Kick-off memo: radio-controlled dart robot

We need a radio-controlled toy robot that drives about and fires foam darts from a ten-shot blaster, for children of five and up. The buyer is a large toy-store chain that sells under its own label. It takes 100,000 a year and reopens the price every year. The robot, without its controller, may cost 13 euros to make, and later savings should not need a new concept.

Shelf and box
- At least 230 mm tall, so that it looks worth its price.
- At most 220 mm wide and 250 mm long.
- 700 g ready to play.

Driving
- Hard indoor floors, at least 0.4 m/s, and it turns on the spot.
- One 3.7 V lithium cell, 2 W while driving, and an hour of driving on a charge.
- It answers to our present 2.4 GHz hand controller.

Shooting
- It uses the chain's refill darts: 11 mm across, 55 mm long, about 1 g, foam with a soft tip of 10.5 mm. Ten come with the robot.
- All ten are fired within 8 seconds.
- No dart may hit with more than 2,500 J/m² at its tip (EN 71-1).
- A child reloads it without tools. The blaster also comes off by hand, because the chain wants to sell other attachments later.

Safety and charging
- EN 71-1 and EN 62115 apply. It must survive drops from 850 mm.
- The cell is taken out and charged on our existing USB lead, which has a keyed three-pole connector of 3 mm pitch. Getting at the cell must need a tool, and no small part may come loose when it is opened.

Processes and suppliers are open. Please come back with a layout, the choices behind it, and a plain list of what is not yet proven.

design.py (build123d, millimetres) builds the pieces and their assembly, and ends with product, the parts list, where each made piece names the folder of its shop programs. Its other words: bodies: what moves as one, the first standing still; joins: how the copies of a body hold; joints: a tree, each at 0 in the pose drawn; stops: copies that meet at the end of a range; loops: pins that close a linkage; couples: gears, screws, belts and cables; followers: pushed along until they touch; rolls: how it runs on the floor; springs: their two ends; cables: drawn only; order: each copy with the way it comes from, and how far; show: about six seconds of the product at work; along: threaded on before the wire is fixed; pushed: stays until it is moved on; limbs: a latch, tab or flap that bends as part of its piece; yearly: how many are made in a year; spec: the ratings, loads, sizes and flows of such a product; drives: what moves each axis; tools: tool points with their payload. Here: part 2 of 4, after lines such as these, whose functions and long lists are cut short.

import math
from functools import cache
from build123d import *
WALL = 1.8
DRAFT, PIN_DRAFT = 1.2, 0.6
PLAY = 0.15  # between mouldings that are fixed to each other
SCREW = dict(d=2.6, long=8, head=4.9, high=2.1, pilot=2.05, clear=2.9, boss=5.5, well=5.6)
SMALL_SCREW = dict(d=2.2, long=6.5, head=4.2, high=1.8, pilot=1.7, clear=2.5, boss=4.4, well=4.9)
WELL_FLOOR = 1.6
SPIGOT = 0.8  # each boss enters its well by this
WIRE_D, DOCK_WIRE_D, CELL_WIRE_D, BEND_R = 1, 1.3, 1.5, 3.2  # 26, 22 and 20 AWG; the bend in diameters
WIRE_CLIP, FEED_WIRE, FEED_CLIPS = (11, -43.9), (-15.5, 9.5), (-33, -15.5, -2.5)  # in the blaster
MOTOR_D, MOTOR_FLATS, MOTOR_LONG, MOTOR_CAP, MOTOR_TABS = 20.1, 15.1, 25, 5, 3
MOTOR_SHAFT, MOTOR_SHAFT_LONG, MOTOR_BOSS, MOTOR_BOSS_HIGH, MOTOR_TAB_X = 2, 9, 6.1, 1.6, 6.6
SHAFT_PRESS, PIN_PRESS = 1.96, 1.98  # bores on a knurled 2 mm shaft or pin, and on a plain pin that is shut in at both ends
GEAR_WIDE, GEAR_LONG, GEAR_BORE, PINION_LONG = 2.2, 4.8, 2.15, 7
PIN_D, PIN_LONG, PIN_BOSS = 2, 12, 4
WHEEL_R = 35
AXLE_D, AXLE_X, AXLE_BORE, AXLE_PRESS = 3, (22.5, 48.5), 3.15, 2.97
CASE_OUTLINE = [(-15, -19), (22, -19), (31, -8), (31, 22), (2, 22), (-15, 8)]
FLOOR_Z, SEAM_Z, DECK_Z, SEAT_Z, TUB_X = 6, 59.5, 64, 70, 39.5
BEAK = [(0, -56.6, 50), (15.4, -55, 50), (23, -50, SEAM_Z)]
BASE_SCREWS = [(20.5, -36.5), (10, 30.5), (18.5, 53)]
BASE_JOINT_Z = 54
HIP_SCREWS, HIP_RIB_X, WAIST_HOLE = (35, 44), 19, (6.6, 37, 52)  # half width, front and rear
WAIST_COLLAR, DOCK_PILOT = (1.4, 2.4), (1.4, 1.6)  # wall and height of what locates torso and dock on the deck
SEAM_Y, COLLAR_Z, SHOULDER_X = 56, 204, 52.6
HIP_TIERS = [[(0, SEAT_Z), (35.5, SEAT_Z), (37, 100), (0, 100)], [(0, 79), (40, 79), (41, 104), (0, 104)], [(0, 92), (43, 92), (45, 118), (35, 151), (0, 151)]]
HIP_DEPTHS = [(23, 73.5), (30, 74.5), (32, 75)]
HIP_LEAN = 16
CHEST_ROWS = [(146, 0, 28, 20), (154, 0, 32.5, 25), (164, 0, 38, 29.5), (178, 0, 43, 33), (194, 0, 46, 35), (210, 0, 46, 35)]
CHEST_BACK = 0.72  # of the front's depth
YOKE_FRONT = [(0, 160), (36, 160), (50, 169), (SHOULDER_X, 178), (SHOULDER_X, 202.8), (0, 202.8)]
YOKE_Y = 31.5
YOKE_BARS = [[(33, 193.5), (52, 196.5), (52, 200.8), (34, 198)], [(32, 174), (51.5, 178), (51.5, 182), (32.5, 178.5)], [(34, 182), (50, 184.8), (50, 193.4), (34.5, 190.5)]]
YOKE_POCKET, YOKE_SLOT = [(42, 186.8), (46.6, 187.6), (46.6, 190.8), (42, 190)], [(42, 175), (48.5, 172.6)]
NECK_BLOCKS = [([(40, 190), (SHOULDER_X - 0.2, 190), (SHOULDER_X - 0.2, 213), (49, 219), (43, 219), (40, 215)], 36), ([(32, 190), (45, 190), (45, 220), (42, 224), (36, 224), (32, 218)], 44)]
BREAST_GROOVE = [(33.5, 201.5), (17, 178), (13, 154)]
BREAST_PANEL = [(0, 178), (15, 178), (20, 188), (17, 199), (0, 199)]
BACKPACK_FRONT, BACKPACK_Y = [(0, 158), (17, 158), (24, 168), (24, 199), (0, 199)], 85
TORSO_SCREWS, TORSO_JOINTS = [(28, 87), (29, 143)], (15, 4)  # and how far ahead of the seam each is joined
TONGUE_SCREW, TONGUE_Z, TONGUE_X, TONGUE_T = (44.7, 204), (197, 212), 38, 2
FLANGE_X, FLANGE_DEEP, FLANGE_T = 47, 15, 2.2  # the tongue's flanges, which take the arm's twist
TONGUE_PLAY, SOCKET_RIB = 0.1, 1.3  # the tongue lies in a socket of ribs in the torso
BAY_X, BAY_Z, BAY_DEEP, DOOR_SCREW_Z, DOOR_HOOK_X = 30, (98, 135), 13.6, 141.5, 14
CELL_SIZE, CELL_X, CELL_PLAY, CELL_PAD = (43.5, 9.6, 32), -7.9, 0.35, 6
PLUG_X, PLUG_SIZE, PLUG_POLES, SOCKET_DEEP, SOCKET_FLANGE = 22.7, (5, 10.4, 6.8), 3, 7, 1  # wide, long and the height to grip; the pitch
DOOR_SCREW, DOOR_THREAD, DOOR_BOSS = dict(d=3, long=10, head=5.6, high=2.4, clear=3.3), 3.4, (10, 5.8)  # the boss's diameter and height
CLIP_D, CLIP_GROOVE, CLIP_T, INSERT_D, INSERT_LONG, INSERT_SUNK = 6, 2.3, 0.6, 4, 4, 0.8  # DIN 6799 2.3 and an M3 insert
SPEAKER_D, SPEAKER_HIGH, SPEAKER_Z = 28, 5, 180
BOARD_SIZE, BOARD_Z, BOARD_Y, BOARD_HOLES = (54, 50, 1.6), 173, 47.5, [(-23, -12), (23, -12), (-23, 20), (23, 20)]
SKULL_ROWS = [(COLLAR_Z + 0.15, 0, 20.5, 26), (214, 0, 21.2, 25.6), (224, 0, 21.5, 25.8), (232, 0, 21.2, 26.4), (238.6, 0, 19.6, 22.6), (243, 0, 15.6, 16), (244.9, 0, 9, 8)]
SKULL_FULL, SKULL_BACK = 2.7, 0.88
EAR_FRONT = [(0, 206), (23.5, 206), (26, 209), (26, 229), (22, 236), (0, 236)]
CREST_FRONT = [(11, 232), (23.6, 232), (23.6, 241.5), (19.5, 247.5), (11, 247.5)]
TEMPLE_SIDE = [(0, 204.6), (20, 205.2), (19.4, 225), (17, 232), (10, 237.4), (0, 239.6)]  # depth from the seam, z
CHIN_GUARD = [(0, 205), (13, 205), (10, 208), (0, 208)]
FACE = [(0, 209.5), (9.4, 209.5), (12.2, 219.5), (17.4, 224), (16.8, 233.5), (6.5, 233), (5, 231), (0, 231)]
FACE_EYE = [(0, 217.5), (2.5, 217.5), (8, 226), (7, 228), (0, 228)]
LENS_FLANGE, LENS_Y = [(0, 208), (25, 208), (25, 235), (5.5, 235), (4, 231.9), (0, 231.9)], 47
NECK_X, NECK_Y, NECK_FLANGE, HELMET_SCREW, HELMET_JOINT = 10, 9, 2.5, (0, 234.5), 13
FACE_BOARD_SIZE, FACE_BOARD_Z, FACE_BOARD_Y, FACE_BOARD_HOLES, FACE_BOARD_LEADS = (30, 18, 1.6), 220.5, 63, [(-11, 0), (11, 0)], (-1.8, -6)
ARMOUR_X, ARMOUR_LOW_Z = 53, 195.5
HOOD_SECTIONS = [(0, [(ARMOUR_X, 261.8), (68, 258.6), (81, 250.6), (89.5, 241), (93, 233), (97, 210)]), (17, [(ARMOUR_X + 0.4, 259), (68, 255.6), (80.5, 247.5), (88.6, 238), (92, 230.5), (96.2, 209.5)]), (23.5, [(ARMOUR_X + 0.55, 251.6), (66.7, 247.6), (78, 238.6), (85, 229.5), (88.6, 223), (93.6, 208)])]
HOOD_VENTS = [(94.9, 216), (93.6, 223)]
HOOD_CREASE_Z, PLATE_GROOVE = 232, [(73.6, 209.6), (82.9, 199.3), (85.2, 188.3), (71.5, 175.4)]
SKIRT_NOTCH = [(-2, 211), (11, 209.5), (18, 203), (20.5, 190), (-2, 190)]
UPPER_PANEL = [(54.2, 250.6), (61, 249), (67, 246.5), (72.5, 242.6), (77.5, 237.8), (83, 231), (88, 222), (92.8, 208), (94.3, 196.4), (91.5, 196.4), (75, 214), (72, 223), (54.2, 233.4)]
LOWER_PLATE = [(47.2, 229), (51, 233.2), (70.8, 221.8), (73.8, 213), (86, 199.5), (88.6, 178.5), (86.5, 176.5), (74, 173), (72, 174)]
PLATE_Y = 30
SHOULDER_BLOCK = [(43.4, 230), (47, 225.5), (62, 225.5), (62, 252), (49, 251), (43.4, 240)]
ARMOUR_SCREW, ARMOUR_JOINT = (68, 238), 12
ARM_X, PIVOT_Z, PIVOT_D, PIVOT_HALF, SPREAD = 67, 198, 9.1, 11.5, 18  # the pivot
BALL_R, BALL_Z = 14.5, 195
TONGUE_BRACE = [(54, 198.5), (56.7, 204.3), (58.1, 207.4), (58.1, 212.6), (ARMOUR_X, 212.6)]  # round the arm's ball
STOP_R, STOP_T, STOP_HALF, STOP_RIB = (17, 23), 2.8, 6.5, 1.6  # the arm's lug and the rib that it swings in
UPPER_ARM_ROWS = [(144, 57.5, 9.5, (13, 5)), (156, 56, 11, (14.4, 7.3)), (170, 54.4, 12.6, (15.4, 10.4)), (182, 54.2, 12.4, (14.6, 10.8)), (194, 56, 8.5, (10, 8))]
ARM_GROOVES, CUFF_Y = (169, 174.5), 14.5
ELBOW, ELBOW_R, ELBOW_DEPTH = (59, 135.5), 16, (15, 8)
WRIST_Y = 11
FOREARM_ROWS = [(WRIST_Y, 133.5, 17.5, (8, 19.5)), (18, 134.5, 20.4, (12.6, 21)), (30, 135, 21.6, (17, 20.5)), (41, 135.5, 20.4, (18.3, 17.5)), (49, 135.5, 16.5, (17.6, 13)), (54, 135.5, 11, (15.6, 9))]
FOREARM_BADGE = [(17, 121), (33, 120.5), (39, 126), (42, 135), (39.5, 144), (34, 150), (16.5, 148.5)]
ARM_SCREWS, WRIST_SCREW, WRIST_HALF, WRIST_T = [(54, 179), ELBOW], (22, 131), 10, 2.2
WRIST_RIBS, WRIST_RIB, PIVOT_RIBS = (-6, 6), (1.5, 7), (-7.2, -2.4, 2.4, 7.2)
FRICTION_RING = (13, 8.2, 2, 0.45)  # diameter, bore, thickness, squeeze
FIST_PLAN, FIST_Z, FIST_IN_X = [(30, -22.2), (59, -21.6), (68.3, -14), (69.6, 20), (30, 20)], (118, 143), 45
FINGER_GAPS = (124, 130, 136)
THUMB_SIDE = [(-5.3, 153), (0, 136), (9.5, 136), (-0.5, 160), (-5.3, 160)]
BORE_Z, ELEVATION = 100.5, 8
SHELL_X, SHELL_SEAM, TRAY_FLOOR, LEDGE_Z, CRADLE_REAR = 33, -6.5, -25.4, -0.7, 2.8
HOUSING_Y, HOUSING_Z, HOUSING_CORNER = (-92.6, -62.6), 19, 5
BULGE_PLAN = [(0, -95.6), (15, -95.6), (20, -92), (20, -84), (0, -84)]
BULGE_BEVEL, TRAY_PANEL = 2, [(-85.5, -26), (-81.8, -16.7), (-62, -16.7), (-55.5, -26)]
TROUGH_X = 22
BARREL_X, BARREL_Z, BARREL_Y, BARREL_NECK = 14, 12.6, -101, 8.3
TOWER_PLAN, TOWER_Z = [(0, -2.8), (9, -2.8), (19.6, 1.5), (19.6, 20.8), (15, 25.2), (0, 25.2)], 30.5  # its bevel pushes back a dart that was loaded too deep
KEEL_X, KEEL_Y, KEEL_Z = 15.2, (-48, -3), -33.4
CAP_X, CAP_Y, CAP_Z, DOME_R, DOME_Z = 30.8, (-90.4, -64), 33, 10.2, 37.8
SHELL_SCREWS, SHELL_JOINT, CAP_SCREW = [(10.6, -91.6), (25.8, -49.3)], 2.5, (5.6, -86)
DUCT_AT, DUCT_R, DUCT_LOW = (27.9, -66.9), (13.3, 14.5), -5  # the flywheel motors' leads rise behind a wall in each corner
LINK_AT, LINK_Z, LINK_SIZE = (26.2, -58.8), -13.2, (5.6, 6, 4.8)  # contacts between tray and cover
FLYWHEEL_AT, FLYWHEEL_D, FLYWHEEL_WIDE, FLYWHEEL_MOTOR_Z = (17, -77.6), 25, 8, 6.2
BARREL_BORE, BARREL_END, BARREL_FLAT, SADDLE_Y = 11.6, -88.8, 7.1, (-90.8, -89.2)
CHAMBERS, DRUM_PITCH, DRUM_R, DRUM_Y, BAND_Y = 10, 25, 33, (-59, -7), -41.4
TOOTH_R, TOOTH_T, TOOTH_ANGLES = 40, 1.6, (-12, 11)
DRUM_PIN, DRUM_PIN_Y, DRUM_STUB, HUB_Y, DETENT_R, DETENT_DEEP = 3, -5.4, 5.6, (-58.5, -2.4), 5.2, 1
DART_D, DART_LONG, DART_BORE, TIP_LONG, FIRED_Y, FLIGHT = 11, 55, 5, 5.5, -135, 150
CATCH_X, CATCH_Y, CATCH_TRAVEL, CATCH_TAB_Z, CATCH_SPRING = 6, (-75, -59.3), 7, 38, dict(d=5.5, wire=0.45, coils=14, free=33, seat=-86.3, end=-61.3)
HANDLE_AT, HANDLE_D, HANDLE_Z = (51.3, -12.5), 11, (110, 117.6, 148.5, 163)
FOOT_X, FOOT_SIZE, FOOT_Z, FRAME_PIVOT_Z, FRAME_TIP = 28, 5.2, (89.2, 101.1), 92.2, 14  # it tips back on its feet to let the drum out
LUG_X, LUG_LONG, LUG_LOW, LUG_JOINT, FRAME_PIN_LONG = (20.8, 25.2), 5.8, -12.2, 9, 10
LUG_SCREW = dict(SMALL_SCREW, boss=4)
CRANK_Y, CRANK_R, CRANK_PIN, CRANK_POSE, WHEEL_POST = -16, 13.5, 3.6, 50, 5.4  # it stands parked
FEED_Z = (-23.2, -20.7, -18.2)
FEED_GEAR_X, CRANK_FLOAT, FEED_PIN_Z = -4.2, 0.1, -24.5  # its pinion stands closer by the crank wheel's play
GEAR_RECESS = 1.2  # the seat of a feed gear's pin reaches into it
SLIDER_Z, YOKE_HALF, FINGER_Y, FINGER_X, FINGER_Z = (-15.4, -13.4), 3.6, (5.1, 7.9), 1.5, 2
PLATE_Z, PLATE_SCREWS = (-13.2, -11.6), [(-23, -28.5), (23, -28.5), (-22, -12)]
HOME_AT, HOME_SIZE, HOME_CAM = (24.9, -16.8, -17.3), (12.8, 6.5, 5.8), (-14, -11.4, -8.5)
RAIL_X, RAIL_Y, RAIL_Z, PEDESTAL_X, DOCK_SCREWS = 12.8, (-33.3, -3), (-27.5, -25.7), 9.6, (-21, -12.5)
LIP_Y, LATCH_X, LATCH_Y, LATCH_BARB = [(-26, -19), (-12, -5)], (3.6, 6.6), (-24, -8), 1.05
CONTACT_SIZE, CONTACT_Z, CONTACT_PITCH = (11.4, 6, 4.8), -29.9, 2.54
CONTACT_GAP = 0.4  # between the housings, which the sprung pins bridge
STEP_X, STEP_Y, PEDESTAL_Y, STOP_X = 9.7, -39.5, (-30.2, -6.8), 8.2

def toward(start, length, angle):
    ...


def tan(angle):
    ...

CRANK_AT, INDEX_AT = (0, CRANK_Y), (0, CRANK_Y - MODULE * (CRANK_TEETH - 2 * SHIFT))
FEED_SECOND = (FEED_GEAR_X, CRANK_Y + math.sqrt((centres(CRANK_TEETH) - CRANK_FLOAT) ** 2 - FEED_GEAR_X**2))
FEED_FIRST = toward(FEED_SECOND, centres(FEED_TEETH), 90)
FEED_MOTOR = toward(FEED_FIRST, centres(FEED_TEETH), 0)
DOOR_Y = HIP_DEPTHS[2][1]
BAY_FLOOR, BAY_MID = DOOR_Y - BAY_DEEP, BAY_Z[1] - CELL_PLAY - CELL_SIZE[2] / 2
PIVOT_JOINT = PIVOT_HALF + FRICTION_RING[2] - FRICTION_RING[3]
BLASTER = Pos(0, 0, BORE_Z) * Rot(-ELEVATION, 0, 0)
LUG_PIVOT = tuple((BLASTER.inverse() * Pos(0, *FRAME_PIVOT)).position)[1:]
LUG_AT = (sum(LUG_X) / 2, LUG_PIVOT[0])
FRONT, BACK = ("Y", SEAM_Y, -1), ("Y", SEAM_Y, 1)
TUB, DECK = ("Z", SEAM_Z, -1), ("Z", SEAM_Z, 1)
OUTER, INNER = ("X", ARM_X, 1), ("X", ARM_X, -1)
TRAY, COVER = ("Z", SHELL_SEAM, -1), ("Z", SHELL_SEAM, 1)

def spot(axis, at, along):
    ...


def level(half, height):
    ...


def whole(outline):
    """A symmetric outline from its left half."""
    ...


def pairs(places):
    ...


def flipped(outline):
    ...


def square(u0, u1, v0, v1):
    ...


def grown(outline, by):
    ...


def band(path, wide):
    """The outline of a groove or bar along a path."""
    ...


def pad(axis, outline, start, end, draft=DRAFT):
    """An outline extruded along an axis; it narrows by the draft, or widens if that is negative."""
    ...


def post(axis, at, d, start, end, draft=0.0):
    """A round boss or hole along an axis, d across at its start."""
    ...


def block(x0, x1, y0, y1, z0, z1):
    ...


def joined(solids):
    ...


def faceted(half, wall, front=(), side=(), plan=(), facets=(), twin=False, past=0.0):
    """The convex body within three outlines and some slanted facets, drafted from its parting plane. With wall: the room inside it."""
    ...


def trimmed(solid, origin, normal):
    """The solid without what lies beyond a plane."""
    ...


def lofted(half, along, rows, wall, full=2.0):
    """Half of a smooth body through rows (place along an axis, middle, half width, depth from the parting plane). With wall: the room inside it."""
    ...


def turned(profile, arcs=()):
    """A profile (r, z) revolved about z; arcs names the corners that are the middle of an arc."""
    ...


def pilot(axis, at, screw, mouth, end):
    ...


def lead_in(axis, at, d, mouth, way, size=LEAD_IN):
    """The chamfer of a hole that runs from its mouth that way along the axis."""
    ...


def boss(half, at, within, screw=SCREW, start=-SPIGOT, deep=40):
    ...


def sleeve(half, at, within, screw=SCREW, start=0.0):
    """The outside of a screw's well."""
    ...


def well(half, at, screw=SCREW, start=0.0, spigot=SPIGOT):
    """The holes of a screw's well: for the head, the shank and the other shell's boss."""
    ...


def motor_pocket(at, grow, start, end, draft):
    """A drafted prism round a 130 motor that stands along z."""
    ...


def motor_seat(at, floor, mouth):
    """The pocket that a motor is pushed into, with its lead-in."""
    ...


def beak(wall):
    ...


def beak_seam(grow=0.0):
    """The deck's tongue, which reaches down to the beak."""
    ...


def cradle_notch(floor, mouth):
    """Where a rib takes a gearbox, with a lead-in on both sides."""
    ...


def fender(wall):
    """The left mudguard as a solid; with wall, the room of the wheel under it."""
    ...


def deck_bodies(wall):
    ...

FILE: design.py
def make_deck():
    skin, room, within = (joined(deck_bodies(wall)) for wall in (0, WALL, WALL / 2))
    with BuildPart() as deck:
        add([skin, fender(0), fender(0).mirror(Plane.YZ)])
        add((beak(0) - faceted(("Z", 0, 1), WALL, facets=[BEAK], twin=True)) & beak_seam() & block(-30, 30, -70, -40, 40, SEAM_Z))
        for k in range(3):  # ribs under the dock
            add(pad("Z", square(-STEP_X + 0.3, STEP_X - 0.3, STEP_Y + 0.5 * k, STEP_Y + 3), DECK_Z - 1, DECK_Z + 2 * (k + 1)))
        add([room & block(-38.9, 38.9, -70, 70, 50, 90), fender(WALL), fender(WALL).mirror(Plane.YZ)], mode=Mode.SUBTRACT)
        add([boss(DECK, at, within, start=BASE_JOINT_Z - SEAM_Z - SPIGOT) for at in pairs(BASE_SCREWS)])
        for turn in (Rot(0, 0, 0), Rot(0, 0, 180)):  # holds a gearbox down
            top = WHEEL_R + CASE_OUTLINE[3][1]
            add([turn * (pad("Z", square(19.5, 33, y - 0.7, y + 0.7), DECK_Z - 1, top - 3, 0.6) - cradle_notch(top, top - 3)) for y in (6, 20)])
        for x, y in pairs([(HIP_RIB_X, y) for y in HIP_SCREWS]):
            add(post("Z", (x, y), 6, SEAT_Z - WALL, SEAT_Z - 1, -DRAFT))
            add(post("Z", (x, y), SMALL_SCREW["clear"], SEAM_Z, 80), mode=Mode.SUBTRACT)
        add([post("Z", (0, y), SMALL_SCREW["clear"], SEAM_Z, 80) for y in DOCK_SCREWS], mode=Mode.SUBTRACT)
        waist, (wall, high), inside = square(-WAIST_HOLE[0], WAIST_HOLE[0], *WAIST_HOLE[1:]), DOCK_PILOT, PEDESTAL_X - 1.5 - PLAY
        add(pad("Z", grown(waist, WAIST_COLLAR[0]), SEAT_Z - 0.5, SEAT_Z + WAIST_COLLAR[1], 8))  # pilots the torso
        add([pad("Z", square(way * (inside - wall), way * inside, DOCK_SCREWS[0], PEDESTAL_Y[1] - 1.5 - PLAY), DECK_Z, DECK_Z + high, 8) for way in (1, -1)])  # pilot the dock
        add([pad("Z", waist, SEAM_Z, 80, 0.6), block(-6.1, 6.1, -29.6, -24.2, SEAM_Z, DECK_Z + 1)], mode=Mode.SUBTRACT)  # the plugs and the dock's contacts pass here
    return deck.part


def make_dock():
    front, rear = PEDESTAL_Y
    with BuildPart() as dock:
        add(BLASTER * pad("Z", whole([(0, RAIL_Y[0]), (PEDESTAL_X - 1, RAIL_Y[0]), (RAIL_X, RAIL_Y[0] + 7), (RAIL_X, RAIL_Y[1]), (0, RAIL_Y[1])]), *RAIL_Z, 10))
        under = BLASTER * block(-20, 20, -60, 20, -50, RAIL_Z[0] + 0.5)
        walls = pad("Z", square(-PEDESTAL_X, PEDESTAL_X, front, rear), DECK_Z, 84, -0.6) - pad("Z", square(-PEDESTAL_X + 1.5, PEDESTAL_X - 1.5, front - 2, rear - 1.5), DECK_Z, 84, 0.6)
        add(walls & under)
        add(BLASTER * block(-STOP_X, STOP_X, RAIL_Y[0], RAIL_Y[0] + 2, *RAIL_Z))  # the nose that the tray stops on
        back = (BLASTER * Pos(0, RAIL_Y[0] + CONTACT_SIZE[1], RAIL_Z[0])).position
        add([pad("Z", square(way * 4.7, way * (PEDESTAL_X - 1), back.Y, back.Y + 1.5), back.Z + 0.3, back.Z - 3) for way in (1, -1)])  # shoulders behind the contacts
        for x0, x1 in (LATCH_X, (-LATCH_X[1], -LATCH_X[0])):  # two sprung tongues that click into the tray
            (tip, root), high = LATCH_Y, LATCH_BARB
            at = lambda y: (BLASTER * Pos(0, y, RAIL_Z[0])).position.Y
            add((block(x0 - 1, x1 + 1, at(tip) - 1, at(root), 70, 90) - block(x0, x1, at(tip), at(root), 70, 90)) & BLASTER * block(-20, 20, -60, 20, RAIL_Z[0] - 0.1, -20), mode=Mode.SUBTRACT)
            add(BLASTER * pad("X", [(tip, RAIL_Z[1] - 0.5), (tip, RAIL_Z[1]), (tip + 1.8, RAIL_Z[1] + high), (tip + 3.5 - high, RAIL_Z[1] + high), (tip + 3.5, RAIL_Z[1]), (tip + 3.5, RAIL_Z[1] - 0.5)], x0, x1, 0))
        for y in DOCK_SCREWS:
            add((post("Z", (0, y), SMALL_SCREW["boss"], DECK_Z, 84, -0.6) - pilot("Z", (0, y), SMALL_SCREW, DECK_Z, 84)) & under)
    return dock.part


# Torso
@cache
def torso_bodies(half, wall):
    way, back = half[2], half == BACK
    deep = lambda y: level(half, SEAM_Y - y)
    bodies = []
    for front, (near, far) in zip(HIP_TIERS, HIP_DEPTHS):
        low, x = front[0][1], front[1][0]
        lean = HIP_LEAN if low < 90 else HIP_LEAN / 2.5
        if back:
            bodies.append(faceted(half, wall, front=front, plan=[(0, 40), (60, 40), (60, far), (0, far)], twin=True))
        else:
            corner = ((x - 9, near, low), (x, near + 4, low), (x, near + 4 + 30 * tan(lean), low + 30))
            bodies.append(faceted(half, wall, front=front, side=[(near - 20 * tan(lean), low - 20), (80, low - 20), (80, 170), (near + (170 - low) * tan(lean), 170)], facets=[corner], twin=True))
    chest = lofted(half, "Z", [(z, middle, wide, depth * (CHEST_BACK if back else 1)) for z, middle, wide, depth in CHEST_ROWS], wall, 2.15)
    bodies.append(chest.split(Plane((0, SEAM_Y, COLLAR_Z - wall), z_dir=(0, way * tan(2), 1)), Keep.BOTTOM))
    bodies.append(faceted(half, wall, front=[(0, 135), (32, 135), (32, 168), (0, 168)], plan=[(0, deep(39.5)), (22, deep(39.5)), (40, deep(54)), (40, deep(70)), (0, deep(70))], twin=True))
    bodies.append(faceted(half, wall, front=YOKE_FRONT, side=[(deep(70), 150), (deep(52), 150), (deep(YOKE_Y + 3 * back), 174), (deep(YOKE_Y + 3 * back), 210), (deep(70), 210)], twin=True))
    for front, y in NECK_BLOCKS:
        top = max(z for _, z in front)
        side = [(deep(70), 180), (deep(y), 180), (deep(y), top - 8), (deep(y + 8), top + 3), (deep(70), top + 3)]
        bodies += [faceted(half, wall, front=outline, side=side) for outline in (front, flipped(front))]
    if back:
        bodies.append(faceted(half, wall, front=BACKPACK_FRONT, plan=[(0, 40), (40, 40), (40, BACKPACK_Y - 20), (19, BACKPACK_Y), (0, BACKPACK_Y)], twin=True))
    return bodies


def torso_notches(half):
    """Openings at the seam for the neck and the armour's tongues."""
    neck = pad("Y", square(-NECK_X - PLAY, NECK_X + PLAY, COLLAR_Z - 5, COLLAR_Z + 3), level(half, 0), level(half, NECK_Y + PLAY))
    return [neck, *(pad("Y", square(way * 49.6, way * 56, TONGUE_Z[0] - TONGUE_PLAY, TONGUE_Z[1] + TONGUE_PLAY), SEAM_Y, level(half, FLANGE_DEEP + PLAY), PIN_DRAFT) for way in (1, -1))]


def tongue_sockets(half, within):
    """Ribs over, under and behind each tongue, and a web that ties its screw's boss to them."""
    low, high, end, x, rib = TONGUE_Z[0] - TONGUE_PLAY, TONGUE_Z[1] + TONGUE_PLAY, TONGUE_X - TONGUE_PLAY, TONGUE_SCREW[0], SOCKET_RIB
    channel = [(SHOULDER_X, low), (end, low), (end, high), (SHOULDER_X, high), (SHOULDER_X, high + rib), (end - rib, high + rib), (end - rib, low - rib), (SHOULDER_X, low - rib)]
    ribs = [(channel, 0), (square(x - rib / 2, x + rib / 2, low - 0.5, high + 0.5), TONGUE_T + 0.3)]
    bore = lambda way: post("Y", (way * x, TONGUE_SCREW[1]), SCREW["boss"] - 1, level(half, 0), level(half, 40))
    return [(pad("Y", side, level(half, start), level(half, 30), -PIN_DRAFT) & within) - bore(way) for outline, start in ribs for way, side in ((1, outline), (-1, flipped(outline)))]


def torso_screws():
    return [(at, joint) for place, joint in zip(TORSO_SCREWS, TORSO_JOINTS) for at in pairs([place])]


def waist_notch():
    wide = WAIST_HOLE[0] + WAIST_COLLAR[0] + 0.25
    return pad("Y", square(-wide, wide, SEAT_Z - 2, SEAT_Z + 5), SEAM_Y, WAIST_HOLE[1] - WAIST_COLLAR[0] - 0.05, PIN_DRAFT)


def hook_pockets():
    return [pad("Y", square(x - 3.6, x + 3.6, BAY_Z[0] - 3, BAY_Z[0] + 1), DOOR_Y - WALL, DOOR_Y - BAY_DEEP - 2, -DRAFT) for x in (DOOR_HOOK_X, -DOOR_HOOK_X)]


def socket_hole():
    wide, long = (size / 2 + 0.05 for size in PLUG_SIZE[:2])
    return block(PLUG_X - wide, PLUG_X + wide, BAY_FLOOR - 2, BAY_FLOOR, sum(BAY_Z) / 2 - long, sum(BAY_Z) / 2 + long)


def make_torso_front():
    skin, room, within = (joined(torso_bodies(FRONT, wall)) for wall in (0, WALL, WALL / 2))
    chest = torso_bodies(FRONT, 0)[3]
    with BuildPart() as torso:
        add(skin)
        add([pad("Y", outline, YOKE_Y + 1, YOKE_Y - 1.3, 12) for bar in YOKE_BARS for outline in (bar, flipped(bar))])
        add(chest.moved(Pos(0, -0.8, 0)) & pad("Y", whole(BREAST_PANEL), 31, 15, 3))
        add([pad("Y", outline, YOKE_Y - 0.3, YOKE_Y - 2, -12) for outline in (YOKE_POCKET, flipped(YOKE_POCKET))], mode=Mode.SUBTRACT)
        add([pad("Y", band(path, 1.4), 40, 25, -0.6) - torso_bodies(FRONT, 0)[5].moved(Pos(0, 0.6, 0)) - chest for path in (YOKE_SLOT, flipped(YOKE_SLOT))], mode=Mode.SUBTRACT)
        grooves = [pad("Y", band(path, 0.9), 40, 15, -0.6) for path in (BREAST_GROOVE, flipped(BREAST_GROOVE))]
        add([groove - chest.moved(Pos(0, 0.6, 0)) - torso_bodies(FRONT, 0)[5] for groove in grooves], mode=Mode.SUBTRACT)
        add(room, mode=Mode.SUBTRACT)
        add([boss(FRONT, at, within, start=joint - SPIGOT) for at, joint in torso_screws()])
        add([boss(FRONT, at, within, start=TONGUE_T) for at in pairs([TONGUE_SCREW])])
        add(tongue_sockets(FRONT, within))
        add([boss(FRONT, (x, BOARD_Z + z), within, SMALL_SCREW, SEAM_Y - BOARD_Y, 8) for x, z in BOARD_HOLES])
        for way in (1, -1):  # ribs that take the screws from the deck
            x = way * HIP_RIB_X
            add(pad("Y", square(x - SMALL_SCREW["d"], x + SMALL_SCREW["d"], SEAT_Z, SEAT_Z + 8), HIP_SCREWS[1] + 3, 20, -0.6) & within)
            add([post("Z", (x, y), SMALL_SCREW["pilot"], SEAT_Z - 1, SEAT_Z + 6.5) for y in HIP_SCREWS], mode=Mode.SUBTRACT)
        add([*torso_notches(FRONT), waist_notch()], mode=Mode.SUBTRACT)
    return torso.part


def make_torso_back():
    skin, room, within = (joined(torso_bodies(BACK, wall)) for wall in (0, WALL, WALL / 2))
    bay, floor = square(-BAY_X, BAY_X, *BAY_Z), DOOR_Y - BAY_DEEP
    with BuildPart() as torso:
        add(skin)
        add(room, mode=Mode.SUBTRACT)
        add(tongue_sockets(BACK, within))
        for at, start, spigot in [*((at, -joint, SPIGOT) for at, joint in torso_screws()), *((at, TONGUE_T, 0) for at in pairs([TONGUE_SCREW]))]:
            add(sleeve(BACK, at, within, start=start))
            add(well(BACK, at, start=start, spigot=spigot), mode=Mode.SUBTRACT)
        add(pad("Y", grown(bay, 1.6), floor - 1.6, DOOR_Y - 1, -DRAFT))  # the cell's bay
        seat, screw = DOOR_Y - INSERT_SUNK, (0, DOOR_SCREW_Z)
        add(post("Y", screw, 2 * INSERT_D, seat - INSERT_LONG - 3, DOOR_Y - 1, -DRAFT))  # the door is opened for every charge, so its screw runs in a brass insert
        add([post("Y", screw, INSERT_D - 0.04, seat, seat - INSERT_LONG - 1.5), post("Y", screw, CLIP_D + 0.6, seat, DOOR_Y + 1)], mode=Mode.SUBTRACT)
        add(pad("Y", bay, floor, DOOR_Y + 1, -DRAFT), mode=Mode.SUBTRACT)
        side, low = CELL_X + CELL_SIZE[0] / 2 + CELL_PLAY, BAY_MID - CELL_SIZE[2] / 2 - CELL_PLAY
        add([pad("Y", rib, floor, floor + 8) for rib in (square(side, side + 1.3, BAY_MID - 7, BAY_MID + 7), square(-8, 8, low - 1.3, low))])  # locate the cell
        add(hook_pockets(), mode=Mode.SUBTRACT)
        add(socket_hole(), mode=Mode.SUBTRACT)
        inside = BACKPACK_Y - WALL
        add(post("Y", (0, SPEAKER_Z), SPEAKER_D + 3, inside - 3, inside + 1, -DRAFT))  # the speaker's seat
        add([post("Y", (0, SPEAKER_Z), SPEAKER_D + 0.2, inside - 4, inside - 1), post("Y", (0, SPEAKER_Z), SPEAKER_D - 4, inside - 2, inside)], mode=Mode.SUBTRACT)
        for k in range(-2, 3):  # grille
            long = math.sqrt(11**2 - (4.2 * k) ** 2)
            add(block(-long, long, inside - 1, BACKPACK_Y + 1, SPEAKER_Z + 4.2 * k - 1.1, SPEAKER_Z + 4.2 * k + 1.1), mode=Mode.SUBTRACT)
        add(torso_notches(BACK), mode=Mode.SUBTRACT)
    return torso.part


def make_battery_door():
    x, low, top = BAY_X + 2.5, BAY_Z[0] + 0.2, BAY_Z[1] + 2.5
    with BuildPart() as door:
        add(pad("Y", whole([(0, low), (x, low), (x, top), (11, top), (5.5, DOOR_SCREW_Z + 6), (0, DOOR_SCREW_Z + 6)]), DOOR_Y, DOOR_Y + WALL, 10))
        for x in (DOOR_HOOK_X, -DOOR_HOOK_X):
            add(pad("Y", square(x - 3.2, x + 3.2, low, low + 1.5), DOOR_Y, DOOR_Y - WALL - 1.5, 0))
            add(block(x - 3.2, x + 3.2, DOOR_Y - WALL - 1.5, DOOR_Y - WALL - 0.1, low - 2, low + 1))
        screw, (d, high) = (0, DOOR_SCREW_Z), DOOR_BOSS
        add(post("Y", screw, d, DOOR_Y + 1, DOOR_Y + high, DRAFT))  # the screw backs into it until its clip meets the floor
        add([post("Y", screw, CLIP_D + 0.7, DOOR_Y, DOOR_Y + high - WELL_FLOOR, DRAFT), post("Y", screw, DOOR_SCREW["clear"], DOOR_Y, DOOR_Y + high)], mode=Mode.SUBTRACT)
    return door.part


# Head
@cache
def skull(half, wall):
    return lofted(half, "Z", [(z, middle, wide, deep * (SKULL_BACK if half == BACK else 1)) for z, middle, wide, deep in SKULL_ROWS], wall, SKULL_FULL)


@cache
def helmet_bodies(half, wall):
    at = lambda h: level(half, h)
    ears = faceted(half, wall, front=EAR_FRONT, side=[(at(-9), 190), (at(17), 190), (at(17), 226), (at(12), 232), (at(2), 236.5), (at(-9), 236.5)], plan=[(0, at(-9)), (32, at(-9)), (32, at(7)), (19, at(18)), (0, at(18))], twin=True)
    neck = faceted(half, wall, front=[(0, COLLAR_Z - 4.3 - 2 * wall), (NECK_X, COLLAR_Z - 4.3 - 2 * wall), (NECK_X, 212), (0, 212)], side=square(at(-9), at(NECK_Y), 180, 220), twin=True)
    return [skull(half, wall), ears, neck]


def helmet(half):
    """What the two halves share: skull, ears, crests and the flanged neck."""
    flange = square(-NECK_X - NECK_FLANGE, NECK_X + NECK_FLANGE, COLLAR_Z - 4.3, COLLAR_Z - WALL - 0.35)
    with BuildPart() as shell:
        add(joined(helmet_bodies(half, 0)))
        add([pad("Y", outline, SEAM_Y, level(half, 4), 8) for outline in (CREST_FRONT, flipped(CREST_FRONT))])
        temple = [(level(half, h), z) for h, z in TEMPLE_SIDE]
        add([skull(half, 0).moved(Pos(way * 0.8, 0, 0)) & pad("X", temple, way * 8, way * 30, 0) for way in (1, -1)])
        add(pad("Y", flange, SEAM_Y, level(half, NECK_Y + NECK_FLANGE)))
        add(joined(helmet_bodies(half, WALL)), mode=Mode.SUBTRACT)
        for outline in (CREST_FRONT, flipped(CREST_FRONT)):
            add(pad("Y", grown(outline, -WALL), level(half, -1), level(half, 2), 8), mode=Mode.SUBTRACT)
    return shell.part


def make_helmet_front():
    with BuildPart() as shell:
        add(helmet(FRONT))
        add((skull(FRONT, 0).moved(Pos(0, -1.8, 0)) & pad("Y", whole(CHIN_GUARD), 40, 26)) - skull(FRONT, WALL / 2))
        add(boss(FRONT, HELMET_SCREW, skull(FRONT, WALL / 2), SMALL_SCREW, HELMET_JOINT - SPIGOT))
        add(pad("Y", whole(FACE), 46, 25, -DRAFT), mode=Mode.SUBTRACT)
    return shell.part


def make_helmet_back():
    within = skull(BACK, WALL / 2)
    with BuildPart() as shell:
        add(helmet(BACK))
        add(sleeve(BACK, HELMET_SCREW, within, SMALL_SCREW, -HELMET_JOINT))
        add(well(BACK, HELMET_SCREW, SMALL_SCREW, -HELMET_JOINT), mode=Mode.SUBTRACT)
        add([boss(BACK, (x, FACE_BOARD_Z + z), within, SMALL_SCREW, FACE_BOARD_Y - SEAM_Y) for x, z in FACE_BOARD_HOLES])
    return shell.part


def make_face_lens():
    with BuildPart() as lens:
        add(skull(FRONT, 0.7) & pad("Y", grown(whole(FACE), -0.05), LENS_Y - 1, 26))
        add(skull(FRONT, 0.2) & pad("Y", whole(FACE_EYE), 36, 26, 5))
        add(skull(FRONT, WALL + 0.05) & pad("Y", whole(LENS_FLANGE), LENS_Y, 26))
        add(skull(FRONT, WALL + 1.3), mode=Mode.SUBTRACT)
    return lens.part


# Shoulder armour
def hood(half, wall):
    sections = []
    for k, (high, points) in enumerate(HOOD_SECTIONS):
        low = ARMOUR_LOW_Z - 1 - 3 * wall
        outline = grown([(points[0][0], low), *points, (points[-1][0] + 1.2 - 0.1 * k, low)], -wall)
        y = level(half, high + (-bool(wall), -0.3 * wall, -wall)[k])
        corners = [spot("Y", p, y) for p in outline]
        sections.append(Wire([Edge.make_spline(corners[1:6]), *(Edge.make_line(corners[n], corners[(n + 1) % 8]) for n in (5, 6, 7, 0))]))
    solid = Solid.make_loft(sections, ruled=True)
    return solid if wall else trimmed(solid, Vector(0, SEAM_Y, ARMOUR_LOW_Z), Vector(0, half[2] * tan(DRAFT), -1))


@cache
def armour_bodies(half, wall):
    at = lambda h: level(half, h)
    shoulder = faceted(half, wall, front=SHOULDER_BLOCK, side=[(at(-9), 210), (at(20), 210), (at(20), 243), (at(6), 254), (at(-9), 254)])
    gusset = faceted(half, wall, front=[(46.2, 229), (53.2, 213.4), (62, 213.4), (62, 228), (50.9, 234.3)], side=square(at(-9), at(23), 200, 240))
    return [hood(half, wall), shoulder, gusset]


def skirt_notch(half):
    return pad("X", [(level(half, h), z) for h, z in SKIRT_NOTCH], 84, 100, 0)

def stop_ribs():
    """A rib over the arm's lug, whose two flanks end the arm's swing, and the braces from its feet to the pivot."""
    pivot, off, top = (ARM_X, PIVOT_Z), STOP_T + STOP_RIB / 2 + STOP_HALF * tan(PIN_DRAFT), STOP_R[1] + 2.2
    low, high = (toward(toward(pivot, r, 90 + SPREAD), off, 180 + SPREAD) for r in (STOP_R[0], top))
    foot = (ARM_X + off, PIVOT_Z + STOP_R[0])
    arch = band([toward(low, 1.5, SPREAD - 90), high, (foot[0], PIVOT_Z + top), foot], STOP_RIB)
    return arch, [band([(x, z + 0.5), pivot], 1.3) for x, z in (low, foot)]


@cache
def armour(half):
    at = lambda h: level(half, h)
    skin, room, within = (joined(armour_bodies(half, wall)) for wall in (0, WALL, WALL / 2))
    face, back, pivot = HOOD_SECTIONS[-1][0], SEAM_Y - PLATE_Y - WALL, (ARM_X, PIVOT_Z)
    with BuildPart() as shell:
        add(skin)
        add(pad("Y", UPPER_PANEL, at(face - 1), at(face + 0.9), 6))
        add(pad("Y", LOWER_PLATE, at(face - 1), at(SEAM_Y - PLATE_Y), 8))
        add([pad("Y", [(x, z), (100, z), (100, z + 2), (x - 0.4, z + 2)], at(7), at(face - 2), -0.6) for x, z in HOOD_VENTS], mode=Mode.SUBTRACT)
        add(pad("Y", band(PLATE_GROOVE, 0.8), at(SEAM_Y - PLATE_Y - 0.5), at(SEAM_Y - PLATE_Y + 1), -6), mode=Mode.SUBTRACT)
        add(pad("Y", square(85, 100, HOOD_CREASE_Z - 0.4, HOOD_CREASE_Z + 0.4), at(-1), at(HOOD_SECTIONS[1][0] + 1.5), -0.6) - hood(half, 0.45), mode=Mode.SUBTRACT)
        add(room, mode=Mode.SUBTRACT)
        add(pad("Y", grown(LOWER_PLATE, -WALL), at(face - WALL - 0.5), at(back), 8) & pad("Y", square(ARMOUR_X + 2.8, 100, 170, 240), at(face - 3), at(face + 3)), mode=Mode.SUBTRACT)
        add(skirt_notch(half), mode=Mode.SUBTRACT)
        add(pad("Y", square(TONGUE_X, ARMOUR_X + 1.5, *TONGUE_Z), SEAM_Y, at(TONGUE_T)))
        add([pad("Y", square(FLANGE_X, ARMOUR_X + 1.4, z, z + FLANGE_T), SEAM_Y, at(FLANGE_DEEP), PIN_DRAFT) for z in (TONGUE_Z[0], TONGUE_Z[1] - FLANGE_T)])
        add(post("Y", TONGUE_SCREW, SCREW["clear"], at(-1), at(3)), mode=Mode.SUBTRACT)
        hollow = joined([within, pad("Y", grown(LOWER_PLATE, -WALL / 2), at(face - 3), at(back + 0.4), 0)])
        add(pad("Y", square(ARMOUR_X, ARM_X, PIVOT_Z - 0.7, PIVOT_Z + 0.7), at(PIVOT_JOINT + 0.5), at(back + 0.5), -PIN_DRAFT) & hollow)  # ties the pivot to the inner wall
        add(pad("Y", band(TONGUE_BRACE, 1.5), SEAM_Y, at(back + 0.5), -PIN_DRAFT) & hollow)  # backs the tongue
        if half == FRONT:  # the pivot's boss, whose ribs carry the friction ring
            r = FRICTION_RING[0] / 2
            add(boss(half, ARMOUR_SCREW, within, start=ARMOUR_JOINT - SPIGOT))
            add([Pos(ARM_X, 0, PIVOT_Z) * Rot(0, 60 * k, 0) * pad("Y", square(-r, r, -0.55, 0.55), at(PIVOT_JOINT), at(back + 0.5), -PIN_DRAFT) for k in range(3)])
            add(post("Y", pivot, SCREW["boss"], at(PIVOT_JOINT - SPIGOT), at(back + 0.5), -PIN_DRAFT))
            add(pilot("Y", pivot, SCREW, at(PIVOT_JOINT - SPIGOT), at(back)), mode=Mode.SUBTRACT)
        else:  # the pivot's tube with its shoulder, and the stops
            add([sleeve(half, ARMOUR_SCREW, within, start=-ARMOUR_JOINT), post("Y", pivot, PIVOT_D + 2, at(PIVOT_HALF), at(back + 0.5), -PIN_DRAFT)])
            add(post("Y", pivot, PIVOT_D, at(PIVOT_HALF), at(-PIVOT_JOINT), DRAFT))
            arch, braces = stop_ribs()
            add(pad("Y", arch, at(0.5), at(back + 0.5), -PIN_DRAFT) & hollow)
            add([pad("Y", brace, at(PIVOT_HALF + 0.8), at(back + 0.4), -PIN_DRAFT) for brace in braces])
            add([*well(half, ARMOUR_SCREW, start=-ARMOUR_JOINT), *well(half, pivot, start=-PIVOT_JOINT)], mode=Mode.SUBTRACT)
    return shell.part


def mirrored(left):
    with BuildPart() as right:
        add(left)
        mirror(about=Plane.YZ, mode=Mode.REPLACE)
    return right.part


def make_armour_front_left():
    return armour(FRONT)


def make_armour_back_left():
    return armour(BACK)


def make_armour_front_right():
    return mirrored(armour(FRONT))


def make_armour_back_right():
    return mirrored(armour(BACK))


def make_friction_ring():
    with BuildPart() as ring:  # squeezed between the arm and the armour
        with BuildSketch():
            Circle(FRICTION_RING[0] / 2)
            Circle(FRICTION_RING[1] / 2, mode=Mode.SUBTRACT)
        extrude(amount=FRICTION_RING[2])
    return ring.part


# Arms
@cache
def arm_bodies(half, wall):
    side, at = half == INNER, lambda h: level(half, h)
    rows = lambda table: [(place, middle, wide, deep[side]) for place, middle, wide, deep in table]
    sunk = (0.5, 3.5)[side]
    ball = Pos(at(-sunk), SEAM_Y, BALL_Z) * Rot(0, 90 * half[2], 0) * Solid.make_sphere(math.hypot(BALL_R, sunk) - wall)
    ball &= faceted(half, wall, side=square(SEAM_Y - PIVOT_HALF, SEAM_Y + PIVOT_HALF, 170, 220))
    deep, r = ELBOW_DEPTH[side] - wall, ELBOW_R - wall
    elbow = Pos(ARM_X, *ELBOW) * Rot(0, 90 * half[2], 0) * turned([(0, -bool(wall)), (r, -bool(wall)), (r - 0.3, deep - 2), (r - 0.85, deep - 0.55), (r - 2.3, deep), (0, deep)], arcs=[3])
    return [ball.solid(), lofted(half, "Z", rows(UPPER_ARM_ROWS), wall), elbow, lofted(half, "Y", rows(FOREARM_ROWS), wall, 2.3)]


def pivot_bore():
    return post("Y", (ARM_X, PIVOT_Z), PIVOT_D + 0.3, SEAM_Y + PIVOT_HALF + 2, SEAM_Y - PIVOT_HALF - 2, DRAFT)


def wrist_notch():
    return block(ARM_X - 1, ARM_X + WRIST_T + PLAY, WRIST_Y - 1, WRIST_Y + 4, WRIST_SCREW[1] - WRIST_HALF - PLAY, WRIST_SCREW[1] + WRIST_HALF + PLAY)


def wrist_ribs(play=0.0):
    """The ribs that stiffen the fist's tongue; with play, their slots in the forearm's end."""
    half, y = WRIST_RIB[0] / 2 + play, (WRIST_Y - 1, WRIST_Y + 4) if play else (-4, WRIST_SCREW[0] + 4.5)
    return [pad("X", square(*y, WRIST_SCREW[1] + z - half, WRIST_SCREW[1] + z + half), ARM_X + 1, ARM_X - WRIST_RIB[1] - play, PIN_DRAFT) for z in WRIST_RIBS]


@cache
def arm(half):
    at = lambda h: level(half, h)
    skin, room = (joined(arm_bodies(half, wall)) for wall in (0, WALL))
    ball, upper, elbow, forearm = arm_bodies(half, WALL / 2)
    with BuildPart() as shell:
        add(skin)
        add(pad("X", square(SEAM_Y - STOP_HALF, SEAM_Y + STOP_HALF, BALL_Z + BALL_R - 3, PIVOT_Z + STOP_R[1]), at(0), at(STOP_T)))  # meets the stops
        if half == OUTER:
            face = ELBOW_DEPTH[0]
            proud = arm_bodies(half, 0)[3].moved(Pos(0.8, 0, 0))
            add(proud & pad("X", FOREARM_BADGE, at(3), at(22)))
            add(Pos(ARM_X, *ELBOW) * Rot(0, 90, 0) * turned([(9.8, face + 0.1), (10.4, face - 0.8), (12.2, face - 0.8), (13.2, face + 0.1)]) - proud, mode=Mode.SUBTRACT)
        add([pad("X", square(35, 80, z - 0.4, z + 0.4), at(-1), at(20), -0.6) - lofted(half, "Z", [(*row[:3], row[3][half == INNER]) for row in UPPER_ARM_ROWS], 0.5) for z in ARM_GROOVES], mode=Mode.SUBTRACT)
        add(pad("X", square(CUFF_Y - 0.4, CUFF_Y + 0.4, 100, 170), at(-1), at(25), -0.6) - lofted(half, "Y", [(*row[:3], row[3][half == INNER]) for row in FOREARM_ROWS], 0.5, 2.3), mode=Mode.SUBTRACT)
        add(room, mode=Mode.SUBTRACT)
        for y in PIVOT_RIBS:  # carry the pivot
            rib = pad("X", square(SEAM_Y + y - WALL / 2, SEAM_Y + y + WALL / 2, ARM_SCREWS[0][1] + 6.5, BALL_Z + BALL_R), at(0), at(16), -PIN_DRAFT)
            add([rib & ball, rib & upper])
        for place, within in zip(ARM_SCREWS, (upper, elbow)):
            if half == OUTER:
                add(boss(half, place, within))
            else:
                add(sleeve(half, place, within))
                add(well(half, place), mode=Mode.SUBTRACT)
        if half == OUTER:  # the fist's tongue lies between the wrist's bosses
            add(boss(half, WRIST_SCREW, forearm, start=WRIST_T))
            add(wrist_notch(), mode=Mode.SUBTRACT)
        else:
            add(sleeve(half, WRIST_SCREW, forearm))
            add([*well(half, WRIST_SCREW, spigot=0), *wrist_ribs(PLAY)], mode=Mode.SUBTRACT)
        add(pivot_bore(), mode=Mode.SUBTRACT)
    return shell.part


def make_arm_outer_left():
    return arm(OUTER)


def make_arm_inner_left():
    return arm(INNER)


def make_arm_outer_right():
    return mirrored(arm(OUTER))


def make_arm_inner_right():
    return mirrored(arm(INNER))


FIST = ("X", FIST_IN_X, 1)


def fist_bodies(wall):
    hand = faceted(FIST, wall, plan=FIST_PLAN, side=square(-40, WRIST_Y - PLAY + 3 * wall, *FIST_Z))
    return [hand, faceted(FIST, wall * 0.75, side=THUMB_SIDE, front=square(30, 57, 120, 170))]


@cache
def make_fist_left():
    x, y = HANDLE_AT
    with BuildPart() as fist:
        add(joined(fist_bodies(0)))
        add(fist_bodies(-0.8)[0] & pad("X", square(-30, -1, FINGER_GAPS[2] + 0.5, FIST_Z[1] - 0.7), FIST_IN_X, 75, 0.6))  # the first finger
        inner = fist_bodies(0)[0].moved(Pos(-0.6, 0.5, 0))
        add([pad("X", square(-30, -13, z - 0.3, z + 0.3), FIST_IN_X - 1, 75, -0.6) - inner for z in FINGER_GAPS[:2]], mode=Mode.SUBTRACT)
        add(pad("X", square(-13.4, -12.6, 110, 150), 67.7, 75, -DRAFT), mode=Mode.SUBTRACT)
        add(joined(fist_bodies(WALL)), mode=Mode.SUBTRACT)
        add(block(ARM_X, ARM_X + WRIST_T, WRIST_Y - 2, WRIST_SCREW[0] + 4.5, WRIST_SCREW[1] - WRIST_HALF, WRIST_SCREW[1] + WRIST_HALF))  # tongue
        add(wrist_ribs())
        add(post("X", WRIST_SCREW, SCREW["clear"], ARM_X - 1, ARM_X + 3), mode=Mode.SUBTRACT)
        gap = HANDLE_D / 2 + 0.3
        add(pad("X", square(y - gap, y + gap, 110, 146), x + HANDLE_D / 2 + 0.05, FIST_IN_X - 1, -DRAFT), mode=Mode.SUBTRACT)
    return fist.part


def make_fist_right():
    return mirrored(make_fist_left())


# Blaster
def rounded(solid, radius, pick):
    """The body with the edges that pick chooses rounded."""
    return solid.fillet(radius, [edge for edge in solid.edges() if pick(edge.center(), abs((edge @ 1 - edge @ 0).normalized().Z) > 0.9)])


def shell_bodies(half, wall, high):
    """What tray and cover share: the bulge, the barrel's collar and the tower."""
    z = lambda top: [(0, SHELL_SEAM - 9 * half[2]), (60, SHELL_SEAM - 9 * half[2]), (60, top), (0, top)]
    bevels = [((*a, high[0] - 1.5 * BULGE_BEVEL), (*b, high[0] - 1.5 * BULGE_BEVEL), (a[0], a[1] + BULGE_BEVEL, high[0])) for a, b in zip(BULGE_PLAN, BULGE_PLAN[1:3])]
    return [
        faceted(half, wall, front=z(high[0]), plan=BULGE_PLAN, facets=bevels * (half == COVER), twin=True),
        faceted(half, wall, front=z(half[2] * BARREL_Z), plan=[(0, BARREL_Y), (BARREL_X, BARREL_Y), (BARREL_X, -84), (0, -84)], twin=True),
        faceted(half, wall, front=z(high[1]), plan=[(x, y - 8 * (y < CRADLE_REAR and half == TRAY)) for x, y in TOWER_PLAN], twin=True),
    ]


@cache
def tray_bodies(wall):
    x, low = SHELL_X, TRAY_FLOOR
    front = faceted(TRAY, wall, front=square(-x, x, low, 0), side=[(HOUSING_Y[0], 0), (HOUSING_Y[0], low), (-54, low), (-44, low + 10), (-44, 0)])
    cradle = faceted(TRAY, wall, front=[(0, low), (x - 7, low), (x, low + 7.5), (x, 0), (0, 0)], side=square(-70, CRADLE_REAR, -40, 0), twin=True)
    return [rounded(front, HOUSING_CORNER - wall, lambda at, upright: upright and at.Y < -80), cradle, *shell_bodies(TRAY, wall, (low, low))]


def barrel_notch():
    return pad("Y", square(-BARREL_FLAT - 0.05, BARREL_FLAT + 0.05, -BARREL_NECK, BARREL_NECK), BARREL_Y - 1, BARREL_Y + 3, 0)


def barrel_saddle(edge, root, short):
    """The barrel's second bearing: a rib between the front screws."""
    x = SHELL_SCREWS[0][0] - short
    return pad("Z", square(-x, x, *SADDLE_Y), edge, root, -PIN_DRAFT) - post("Y", (0, 0), 2 * BARREL_NECK - 0.15, SADDLE_Y[0] - 1, SADDLE_Y[1] + 1)


def link_seat(way, root, back, outlet):
    """A post with a pocket for the contacts between tray and cover, whose back lies on its shoulders, and an outlet for their leads."""
    (x, y), (long, _, wide), up = LINK_AT, LINK_SIZE, math.copysign(1, back - root)
    pocket, rim, mirror_x = square(x - wide / 2, x + wide / 2, y - long / 2, y + long / 2), back + 3.5 * up, lambda outline: outline if way > 0 else flipped(outline)
    seat = pad("Z", mirror_x(grown(pocket, 1.25)), rim, root - 0.5 * up, -PIN_DRAFT) - pad("Z", mirror_x(grown(pocket, 0.02)), back, rim + up, -PIN_DRAFT)
    return seat - pad("Z", mirror_x([(x + u, y + v) for u, v in outlet]), root, rim + up, -PIN_DRAFT)


def lip_windows():
    return [pad("Z", square(way * (PEDESTAL_X + 0.4), way * (RAIL_X + 0.4), *y), RAIL_Z[0] - PLAY, TRAY_FLOOR + WALL + 1, -0.6) for way in (1, -1) for y in LIP_Y]


def shell_screws():
    return [*((at, SMALL_SCREW, SHELL_JOINT) for at in pairs(SHELL_SCREWS)), *((at, LUG_SCREW, LUG_JOINT) for at in pairs([LUG_AT]))]


def make_tray():
    skin, room, within = (joined(tray_bodies(wall)) for wall in (0, WALL, WALL / 2))
    floor, long, back = TRAY_FLOOR + WALL, CONTACT_SIZE[0], RAIL_Y[0] - CONTACT_GAP - CONTACT_SIZE[1]
    with BuildPart() as tray:
        add(skin)
        add([pad("X", TRAY_PANEL, way * 30, way * 35, 0) - skin.moved(Pos(-way * 0.6, 0, 0)) for way in (1, -1)], mode=Mode.SUBTRACT)
        add([room, barrel_notch()], mode=Mode.SUBTRACT)
        add(barrel_saddle(SHELL_SEAM - SHELL_JOINT + 2, floor - 0.5, 2.6))
        add([link_seat(way, floor, LINK_Z - CONTACT_GAP - LINK_SIZE[1], square(-5, 1, -1.9, 1.9)) for way in (1, -1)])
        add(pad("Z", square(-KEEL_X, KEEL_X, *KEEL_Y), TRAY_FLOOR, KEEL_Z) - pad("Z", square(-RAIL_X - 0.25, RAIL_X + 0.25, KEEL_Y[0] + WALL, 0), TRAY_FLOOR, KEEL_Z - 1, -0.6))
        for way in (1, -1):  # the dock's lips, latch windows and plug seat
            for y0, y1 in LIP_Y:
                add(block(way * (PEDESTAL_X + 0.4), way * (RAIL_X + 1), y0, y1, RAIL_Z[0] - 1.8, RAIL_Z[0] - 0.15))
            add(block(way * (LATCH_X[0] - 0.4), way * (LATCH_X[1] + 0.4), LATCH_Y[0] - 0.5, LATCH_Y[0] + 3.3, TRAY_FLOOR - 1, floor + 1), mode=Mode.SUBTRACT)
            add(pad("Z", square(way * (long / 2 + 0.02), way * (long / 2 + 1.5), KEEL_Y[0] + 1, RAIL_Y[0] - 1.5), TRAY_FLOOR, CONTACT_Z - 2.4, 0.6))
            add(block(way * (long / 2 - 1.4), way * STOP_X, back, RAIL_Y[0], TRAY_FLOOR, RAIL_Z[0]))  # stops on the rail's nose
            add(pad("Z", square(way * 4.6, way * (long / 2 + 1), back - 1.5, back), TRAY_FLOOR, CONTACT_Z - 2, 0.6))  # shoulder behind the contacts
        add([*lip_windows(), block(-5.4, 5.4, KEEL_Y[0] + 2.5, back - 1.8, TRAY_FLOOR - 1, floor + 1)], mode=Mode.SUBTRACT)
        for at, top in ((CRANK_AT, -0.3), (INDEX_AT, 0.2)):  # posts of the feed
            add(post("Z", at, WHEEL_POST + 0.12, floor - 0.5, FEED_Z[2] + GEAR_WIDE + top, 0.5))
            add(pilot("Z", at, SCREW, FEED_Z[2] + GEAR_WIDE + top, floor - 0.5), mode=Mode.SUBTRACT)
        for at, z in ((FEED_FIRST, FEED_Z[0]), (FEED_SECOND, FEED_Z[1])):
            seat = z + GEAR_RECESS - 0.15
            add(post("Z", at, PIN_BOSS, floor - 0.5, seat))
            add([post("Z", at, SHAFT_PRESS, 0, FEED_PIN_Z), lead_in("Z", at, SHAFT_PRESS, seat, -1, 0.3)], mode=Mode.SUBTRACT)
        for at in PLATE_SCREWS:
            add(post("Z", at, SMALL_SCREW["boss"], PLATE_Z[0], floor - 0.5, -0.6))
            add(pilot("Z", at, SMALL_SCREW, PLATE_Z[0], floor), mode=Mode.SUBTRACT)
        add(pad("Z", square(4, 10, 20.5, 22), PLATE_Z[0], floor - 0.5, -0.6))
        for y in FEED_CLIPS:  # keep the feed motor's leads on the floor
            add([pad("Z", square(FEED_WIRE[0] + way * WIRE_D / 2, FEED_WIRE[0] + way * (WIRE_D / 2 + 1.25), y - 1.2, y + 1.2), floor - 0.5, FEED_Z[2] - 1.6, PIN_DRAFT) for way in (1, -1)])
        for x, y in pairs([WIRE_CLIP]):  # keep four leads down under the index wheel
            add([pad("Z", square(x - 1.2, x + 1.2, y + way * (WIRE_D + 0.03), y + way * (WIRE_D + 1.3)), floor - 0.5, FEED_Z[2] - 1.6, PIN_DRAFT) for way in (1, -1)])
        x, y, z = HOME_AT
        for peg in (y - 3.25, y + 3.25):  # the home switch's pegs
            add([post("Z", (x, peg), 3.6, z, TRAY_FLOOR, -0.6) & within, post("Z", (x, peg), 1.9, z, z + HOME_SIZE[2] - 1)])
        add([pad("Z", square(x - 2.2, x + 2.2, y + 2.4, CRADLE_REAR), SHELL_SEAM - LUG_JOINT, TRAY_FLOOR, -PIN_DRAFT) & within for x, y in pairs([LUG_AT])])  # tie the rear wells to the wall
        for at, screw, start in shell_screws():
            add(sleeve(TRAY, at, within, screw, start))
            add(well(TRAY, at, screw, start), mode=Mode.SUBTRACT)
    return tray.part


@cache
def cover_bodies(wall):
    x = SHELL_X
    housing = faceted(COVER, wall, front=square(-x, x, -20, HOUSING_Z), side=square(*HOUSING_Y, -20, 60))
    ledge = faceted(COVER, wall, front=square(-x, x, -20, LEDGE_Z), side=square(-75, CRADLE_REAR, -20, 60))
    return [rounded(housing, HOUSING_CORNER - wall, lambda at, upright: upright and at.Y < -80), ledge, *shell_bodies(COVER, wall, (HOUSING_Z - 1, TOWER_Z))]


def dart_ways():
    """Arches in the housing for the dart and in the tower for the pusher."""
    r, wall, front = DART_D / 2 + 1.2, HOUSING_Y[1], TOWER_PLAN[0][1]
    arch = joined([post("Y", (0, 0), 2 * r, wall - 3, wall + 1), pad("Z", square(-r, r, wall - 3, wall + 1), 0, -4, -DRAFT)])
    return [arch, pad("Z", square(-FINGER_X - 0.7, FINGER_X + 0.7, front - 1, front + 3), -4, FINGER_Z + 0.6)]


def drum_pin_hole():
    end = DRUM_PIN_Y + PIN_LONG
    return joined([post("Y", (0, DRUM_PITCH), AXLE_PRESS, TOWER_PLAN[0][1] - 1, 8), post("Y", (0, DRUM_PITCH), 3.4, end, 45, -0.6)])


def lug_hole(way):
    return post("X", LUG_PIVOT, SHAFT_PRESS, way * (LUG_X[0] - 0.3), way * 50)


def corner_duct(way, inner, outer):
    """What lies between two distances from a flywheel's axis, toward the housing's rear corner."""
    outline = [toward(toward(FLYWHEEL_AT, r, 45), side, 135) for r, side in ((inner, -8), (outer, -8), (outer, 8), (inner, 8))]
    return outline if way > 0 else flipped(outline)


def make_cover():
    skin, room, within = (joined(cover_bodies(wall)) for wall in (0, WALL, WALL / 2))
    front, (pivot_y, pivot_z) = TOWER_PLAN[0][1], LUG_PIVOT
    with BuildPart() as cover:
        add(skin)
        add(pad("Z", square(-BARREL_X - 1, BARREL_X + 1, BARREL_Y + 1, BARREL_Y + 4), SHELL_SEAM, 3))
        add([room, barrel_notch(), pad("Z", square(WALL - TOWER_PLAN[2][0], TOWER_PLAN[2][0] - WALL, 0, CRADLE_REAR + 1), SHELL_SEAM - 1, LEDGE_Z - WALL)], mode=Mode.SUBTRACT)
        trough = whole([(0, HOUSING_Y[1]), (TROUGH_X, HOUSING_Y[1]), (TROUGH_X, DRUM_Y[1]), (LUG_X[0] - 0.8, DRUM_Y[1]), (LUG_X[0] - 0.8, front - 0.3), (0, front - 0.3)])
        add([pad("Z", trough, -4, LEDGE_Z + 1, 0), block(-31, 31, BAND_Y - TOOTH_T - 3.5, BAND_Y + 1, -4, LEDGE_Z + 1)], mode=Mode.SUBTRACT)
        add(dart_ways(), mode=Mode.SUBTRACT)
        for at in pairs([FLYWHEEL_AT]):  # cage of the flywheel motors
            add(motor_pocket(at, 1.55, FLYWHEEL_MOTOR_Z - 1.5, HOUSING_Z - 1, -0.6))
            add([*motor_seat(at, FLYWHEEL_MOTOR_Z, HOUSING_Z), post("Z", at, MOTOR_BOSS + 0.15, 0, 10)], mode=Mode.SUBTRACT)
        for way in (1, -1):
            add(pad("Z", square(way * 27.5, way * (CAP_X - WALL - PLAY), -81, -74), HOUSING_Z - 0.5, HOUSING_Z + 1.5))  # centres the cap
        add([post("Z", at, SMALL_SCREW["clear"], HOUSING_Z - 2, HOUSING_Z + 1) for at in pairs([CAP_SCREW])], mode=Mode.SUBTRACT)
        for way in (1, -1):  # ducts and contacts of the flywheel motors' leads
            add(pad("Z", corner_duct(way, *DUCT_R), DUCT_LOW, HOUSING_Z - 1, -0.5) & cover_bodies(WALL / 2)[0] & block(-40, 40, -80, HOUSING_Y[1] - 1.8, -10, 30))
            add(pad("Z", corner_duct(way, DUCT_R[1] + 0.3, 20), HOUSING_Z - 3, HOUSING_Z + 1, 0) & block(-CAP_X + 0.6, CAP_X - 0.6, -80, CAP_Y[1] - 1, 0, 30), mode=Mode.SUBTRACT)
            add(link_seat(way, LEDGE_Z - WALL, LINK_Z + LINK_SIZE[1], square(-0.8, 1.7, -6, 1.9)))
        seat = CATCH_SPRING["seat"]
        add(pad("Z", square(-2.9, 2.9, seat - 1.6, seat + 0.05), HOUSING_Z - 0.5, DRUM_PITCH + 3.2, 0.5))  # the catch spring's seat
        add(pad("Z", square(-1, 1, seat, seat + 3.5), HOUSING_Z - 0.5, DRUM_PITCH - CATCH_SPRING["d"] / 2 - 0.1))  # and its saddle
        add(barrel_saddle(3, HOUSING_Z - 1, 1) & within)
        add([boss(COVER, at, within, SMALL_SCREW, -SHELL_JOINT - SPIGOT, 10) for at in pairs(SHELL_SCREWS)])
        ends = [pivot_y + side * FOOT_SIZE / 2 / math.cos(math.radians(lean)) + (LEDGE_Z - pivot_z) * tan(lean) for side, lean in ((-1, -ELEVATION), (1, FRAME_TIP - ELEVATION))]
        for way in (1, -1):  # a lug carries the frame's pin and takes the rear screw; the ends of the slot stop the frame
            at, end = (way * LUG_AT[0], pivot_y), SHELL_SEAM - LUG_JOINT - SPIGOT
            add([pad("Z", square(*(way * x for x in LUG_X), pivot_y - LUG_LONG / 2, pivot_y + LUG_LONG / 2), LEDGE_Z - 1, LUG_LOW, PIN_DRAFT), post("Z", at, LUG_SCREW["boss"], end, LUG_LOW, -PIN_DRAFT)])
            add([pilot("Z", at, LUG_SCREW, end, pivot_z - 1.9), lug_hole(way)], mode=Mode.SUBTRACT)
            add(block(way * (FOOT_X - FOOT_SIZE / 2 - PLAY), way * (FOOT_X + FOOT_SIZE / 2 + PLAY), *ends, -4, 1), mode=Mode.SUBTRACT)
        add(pad("Z", square(-2.7, 2.7, front + 1.5, DRUM_PIN_Y + PIN_LONG - 0.1), TOWER_Z - 1, DRUM_PITCH - 2.8))  # seat of the drum's pin
        add(pad("Z", square(FEED_MOTOR[0] - 0.8, FEED_MOTOR[0] + 0.8, FEED_MOTOR[1] - 4, FEED_MOTOR[1] + 4), TOWER_Z - 1, PLATE_Z[1] + MOTOR_LONG + MOTOR_TABS / 2 + 0.1, 0.6))  # holds the feed motor down
        add(drum_pin_hole(), mode=Mode.SUBTRACT)
    return cover.part


CAP = ("Z", HOUSING_Z, 1)
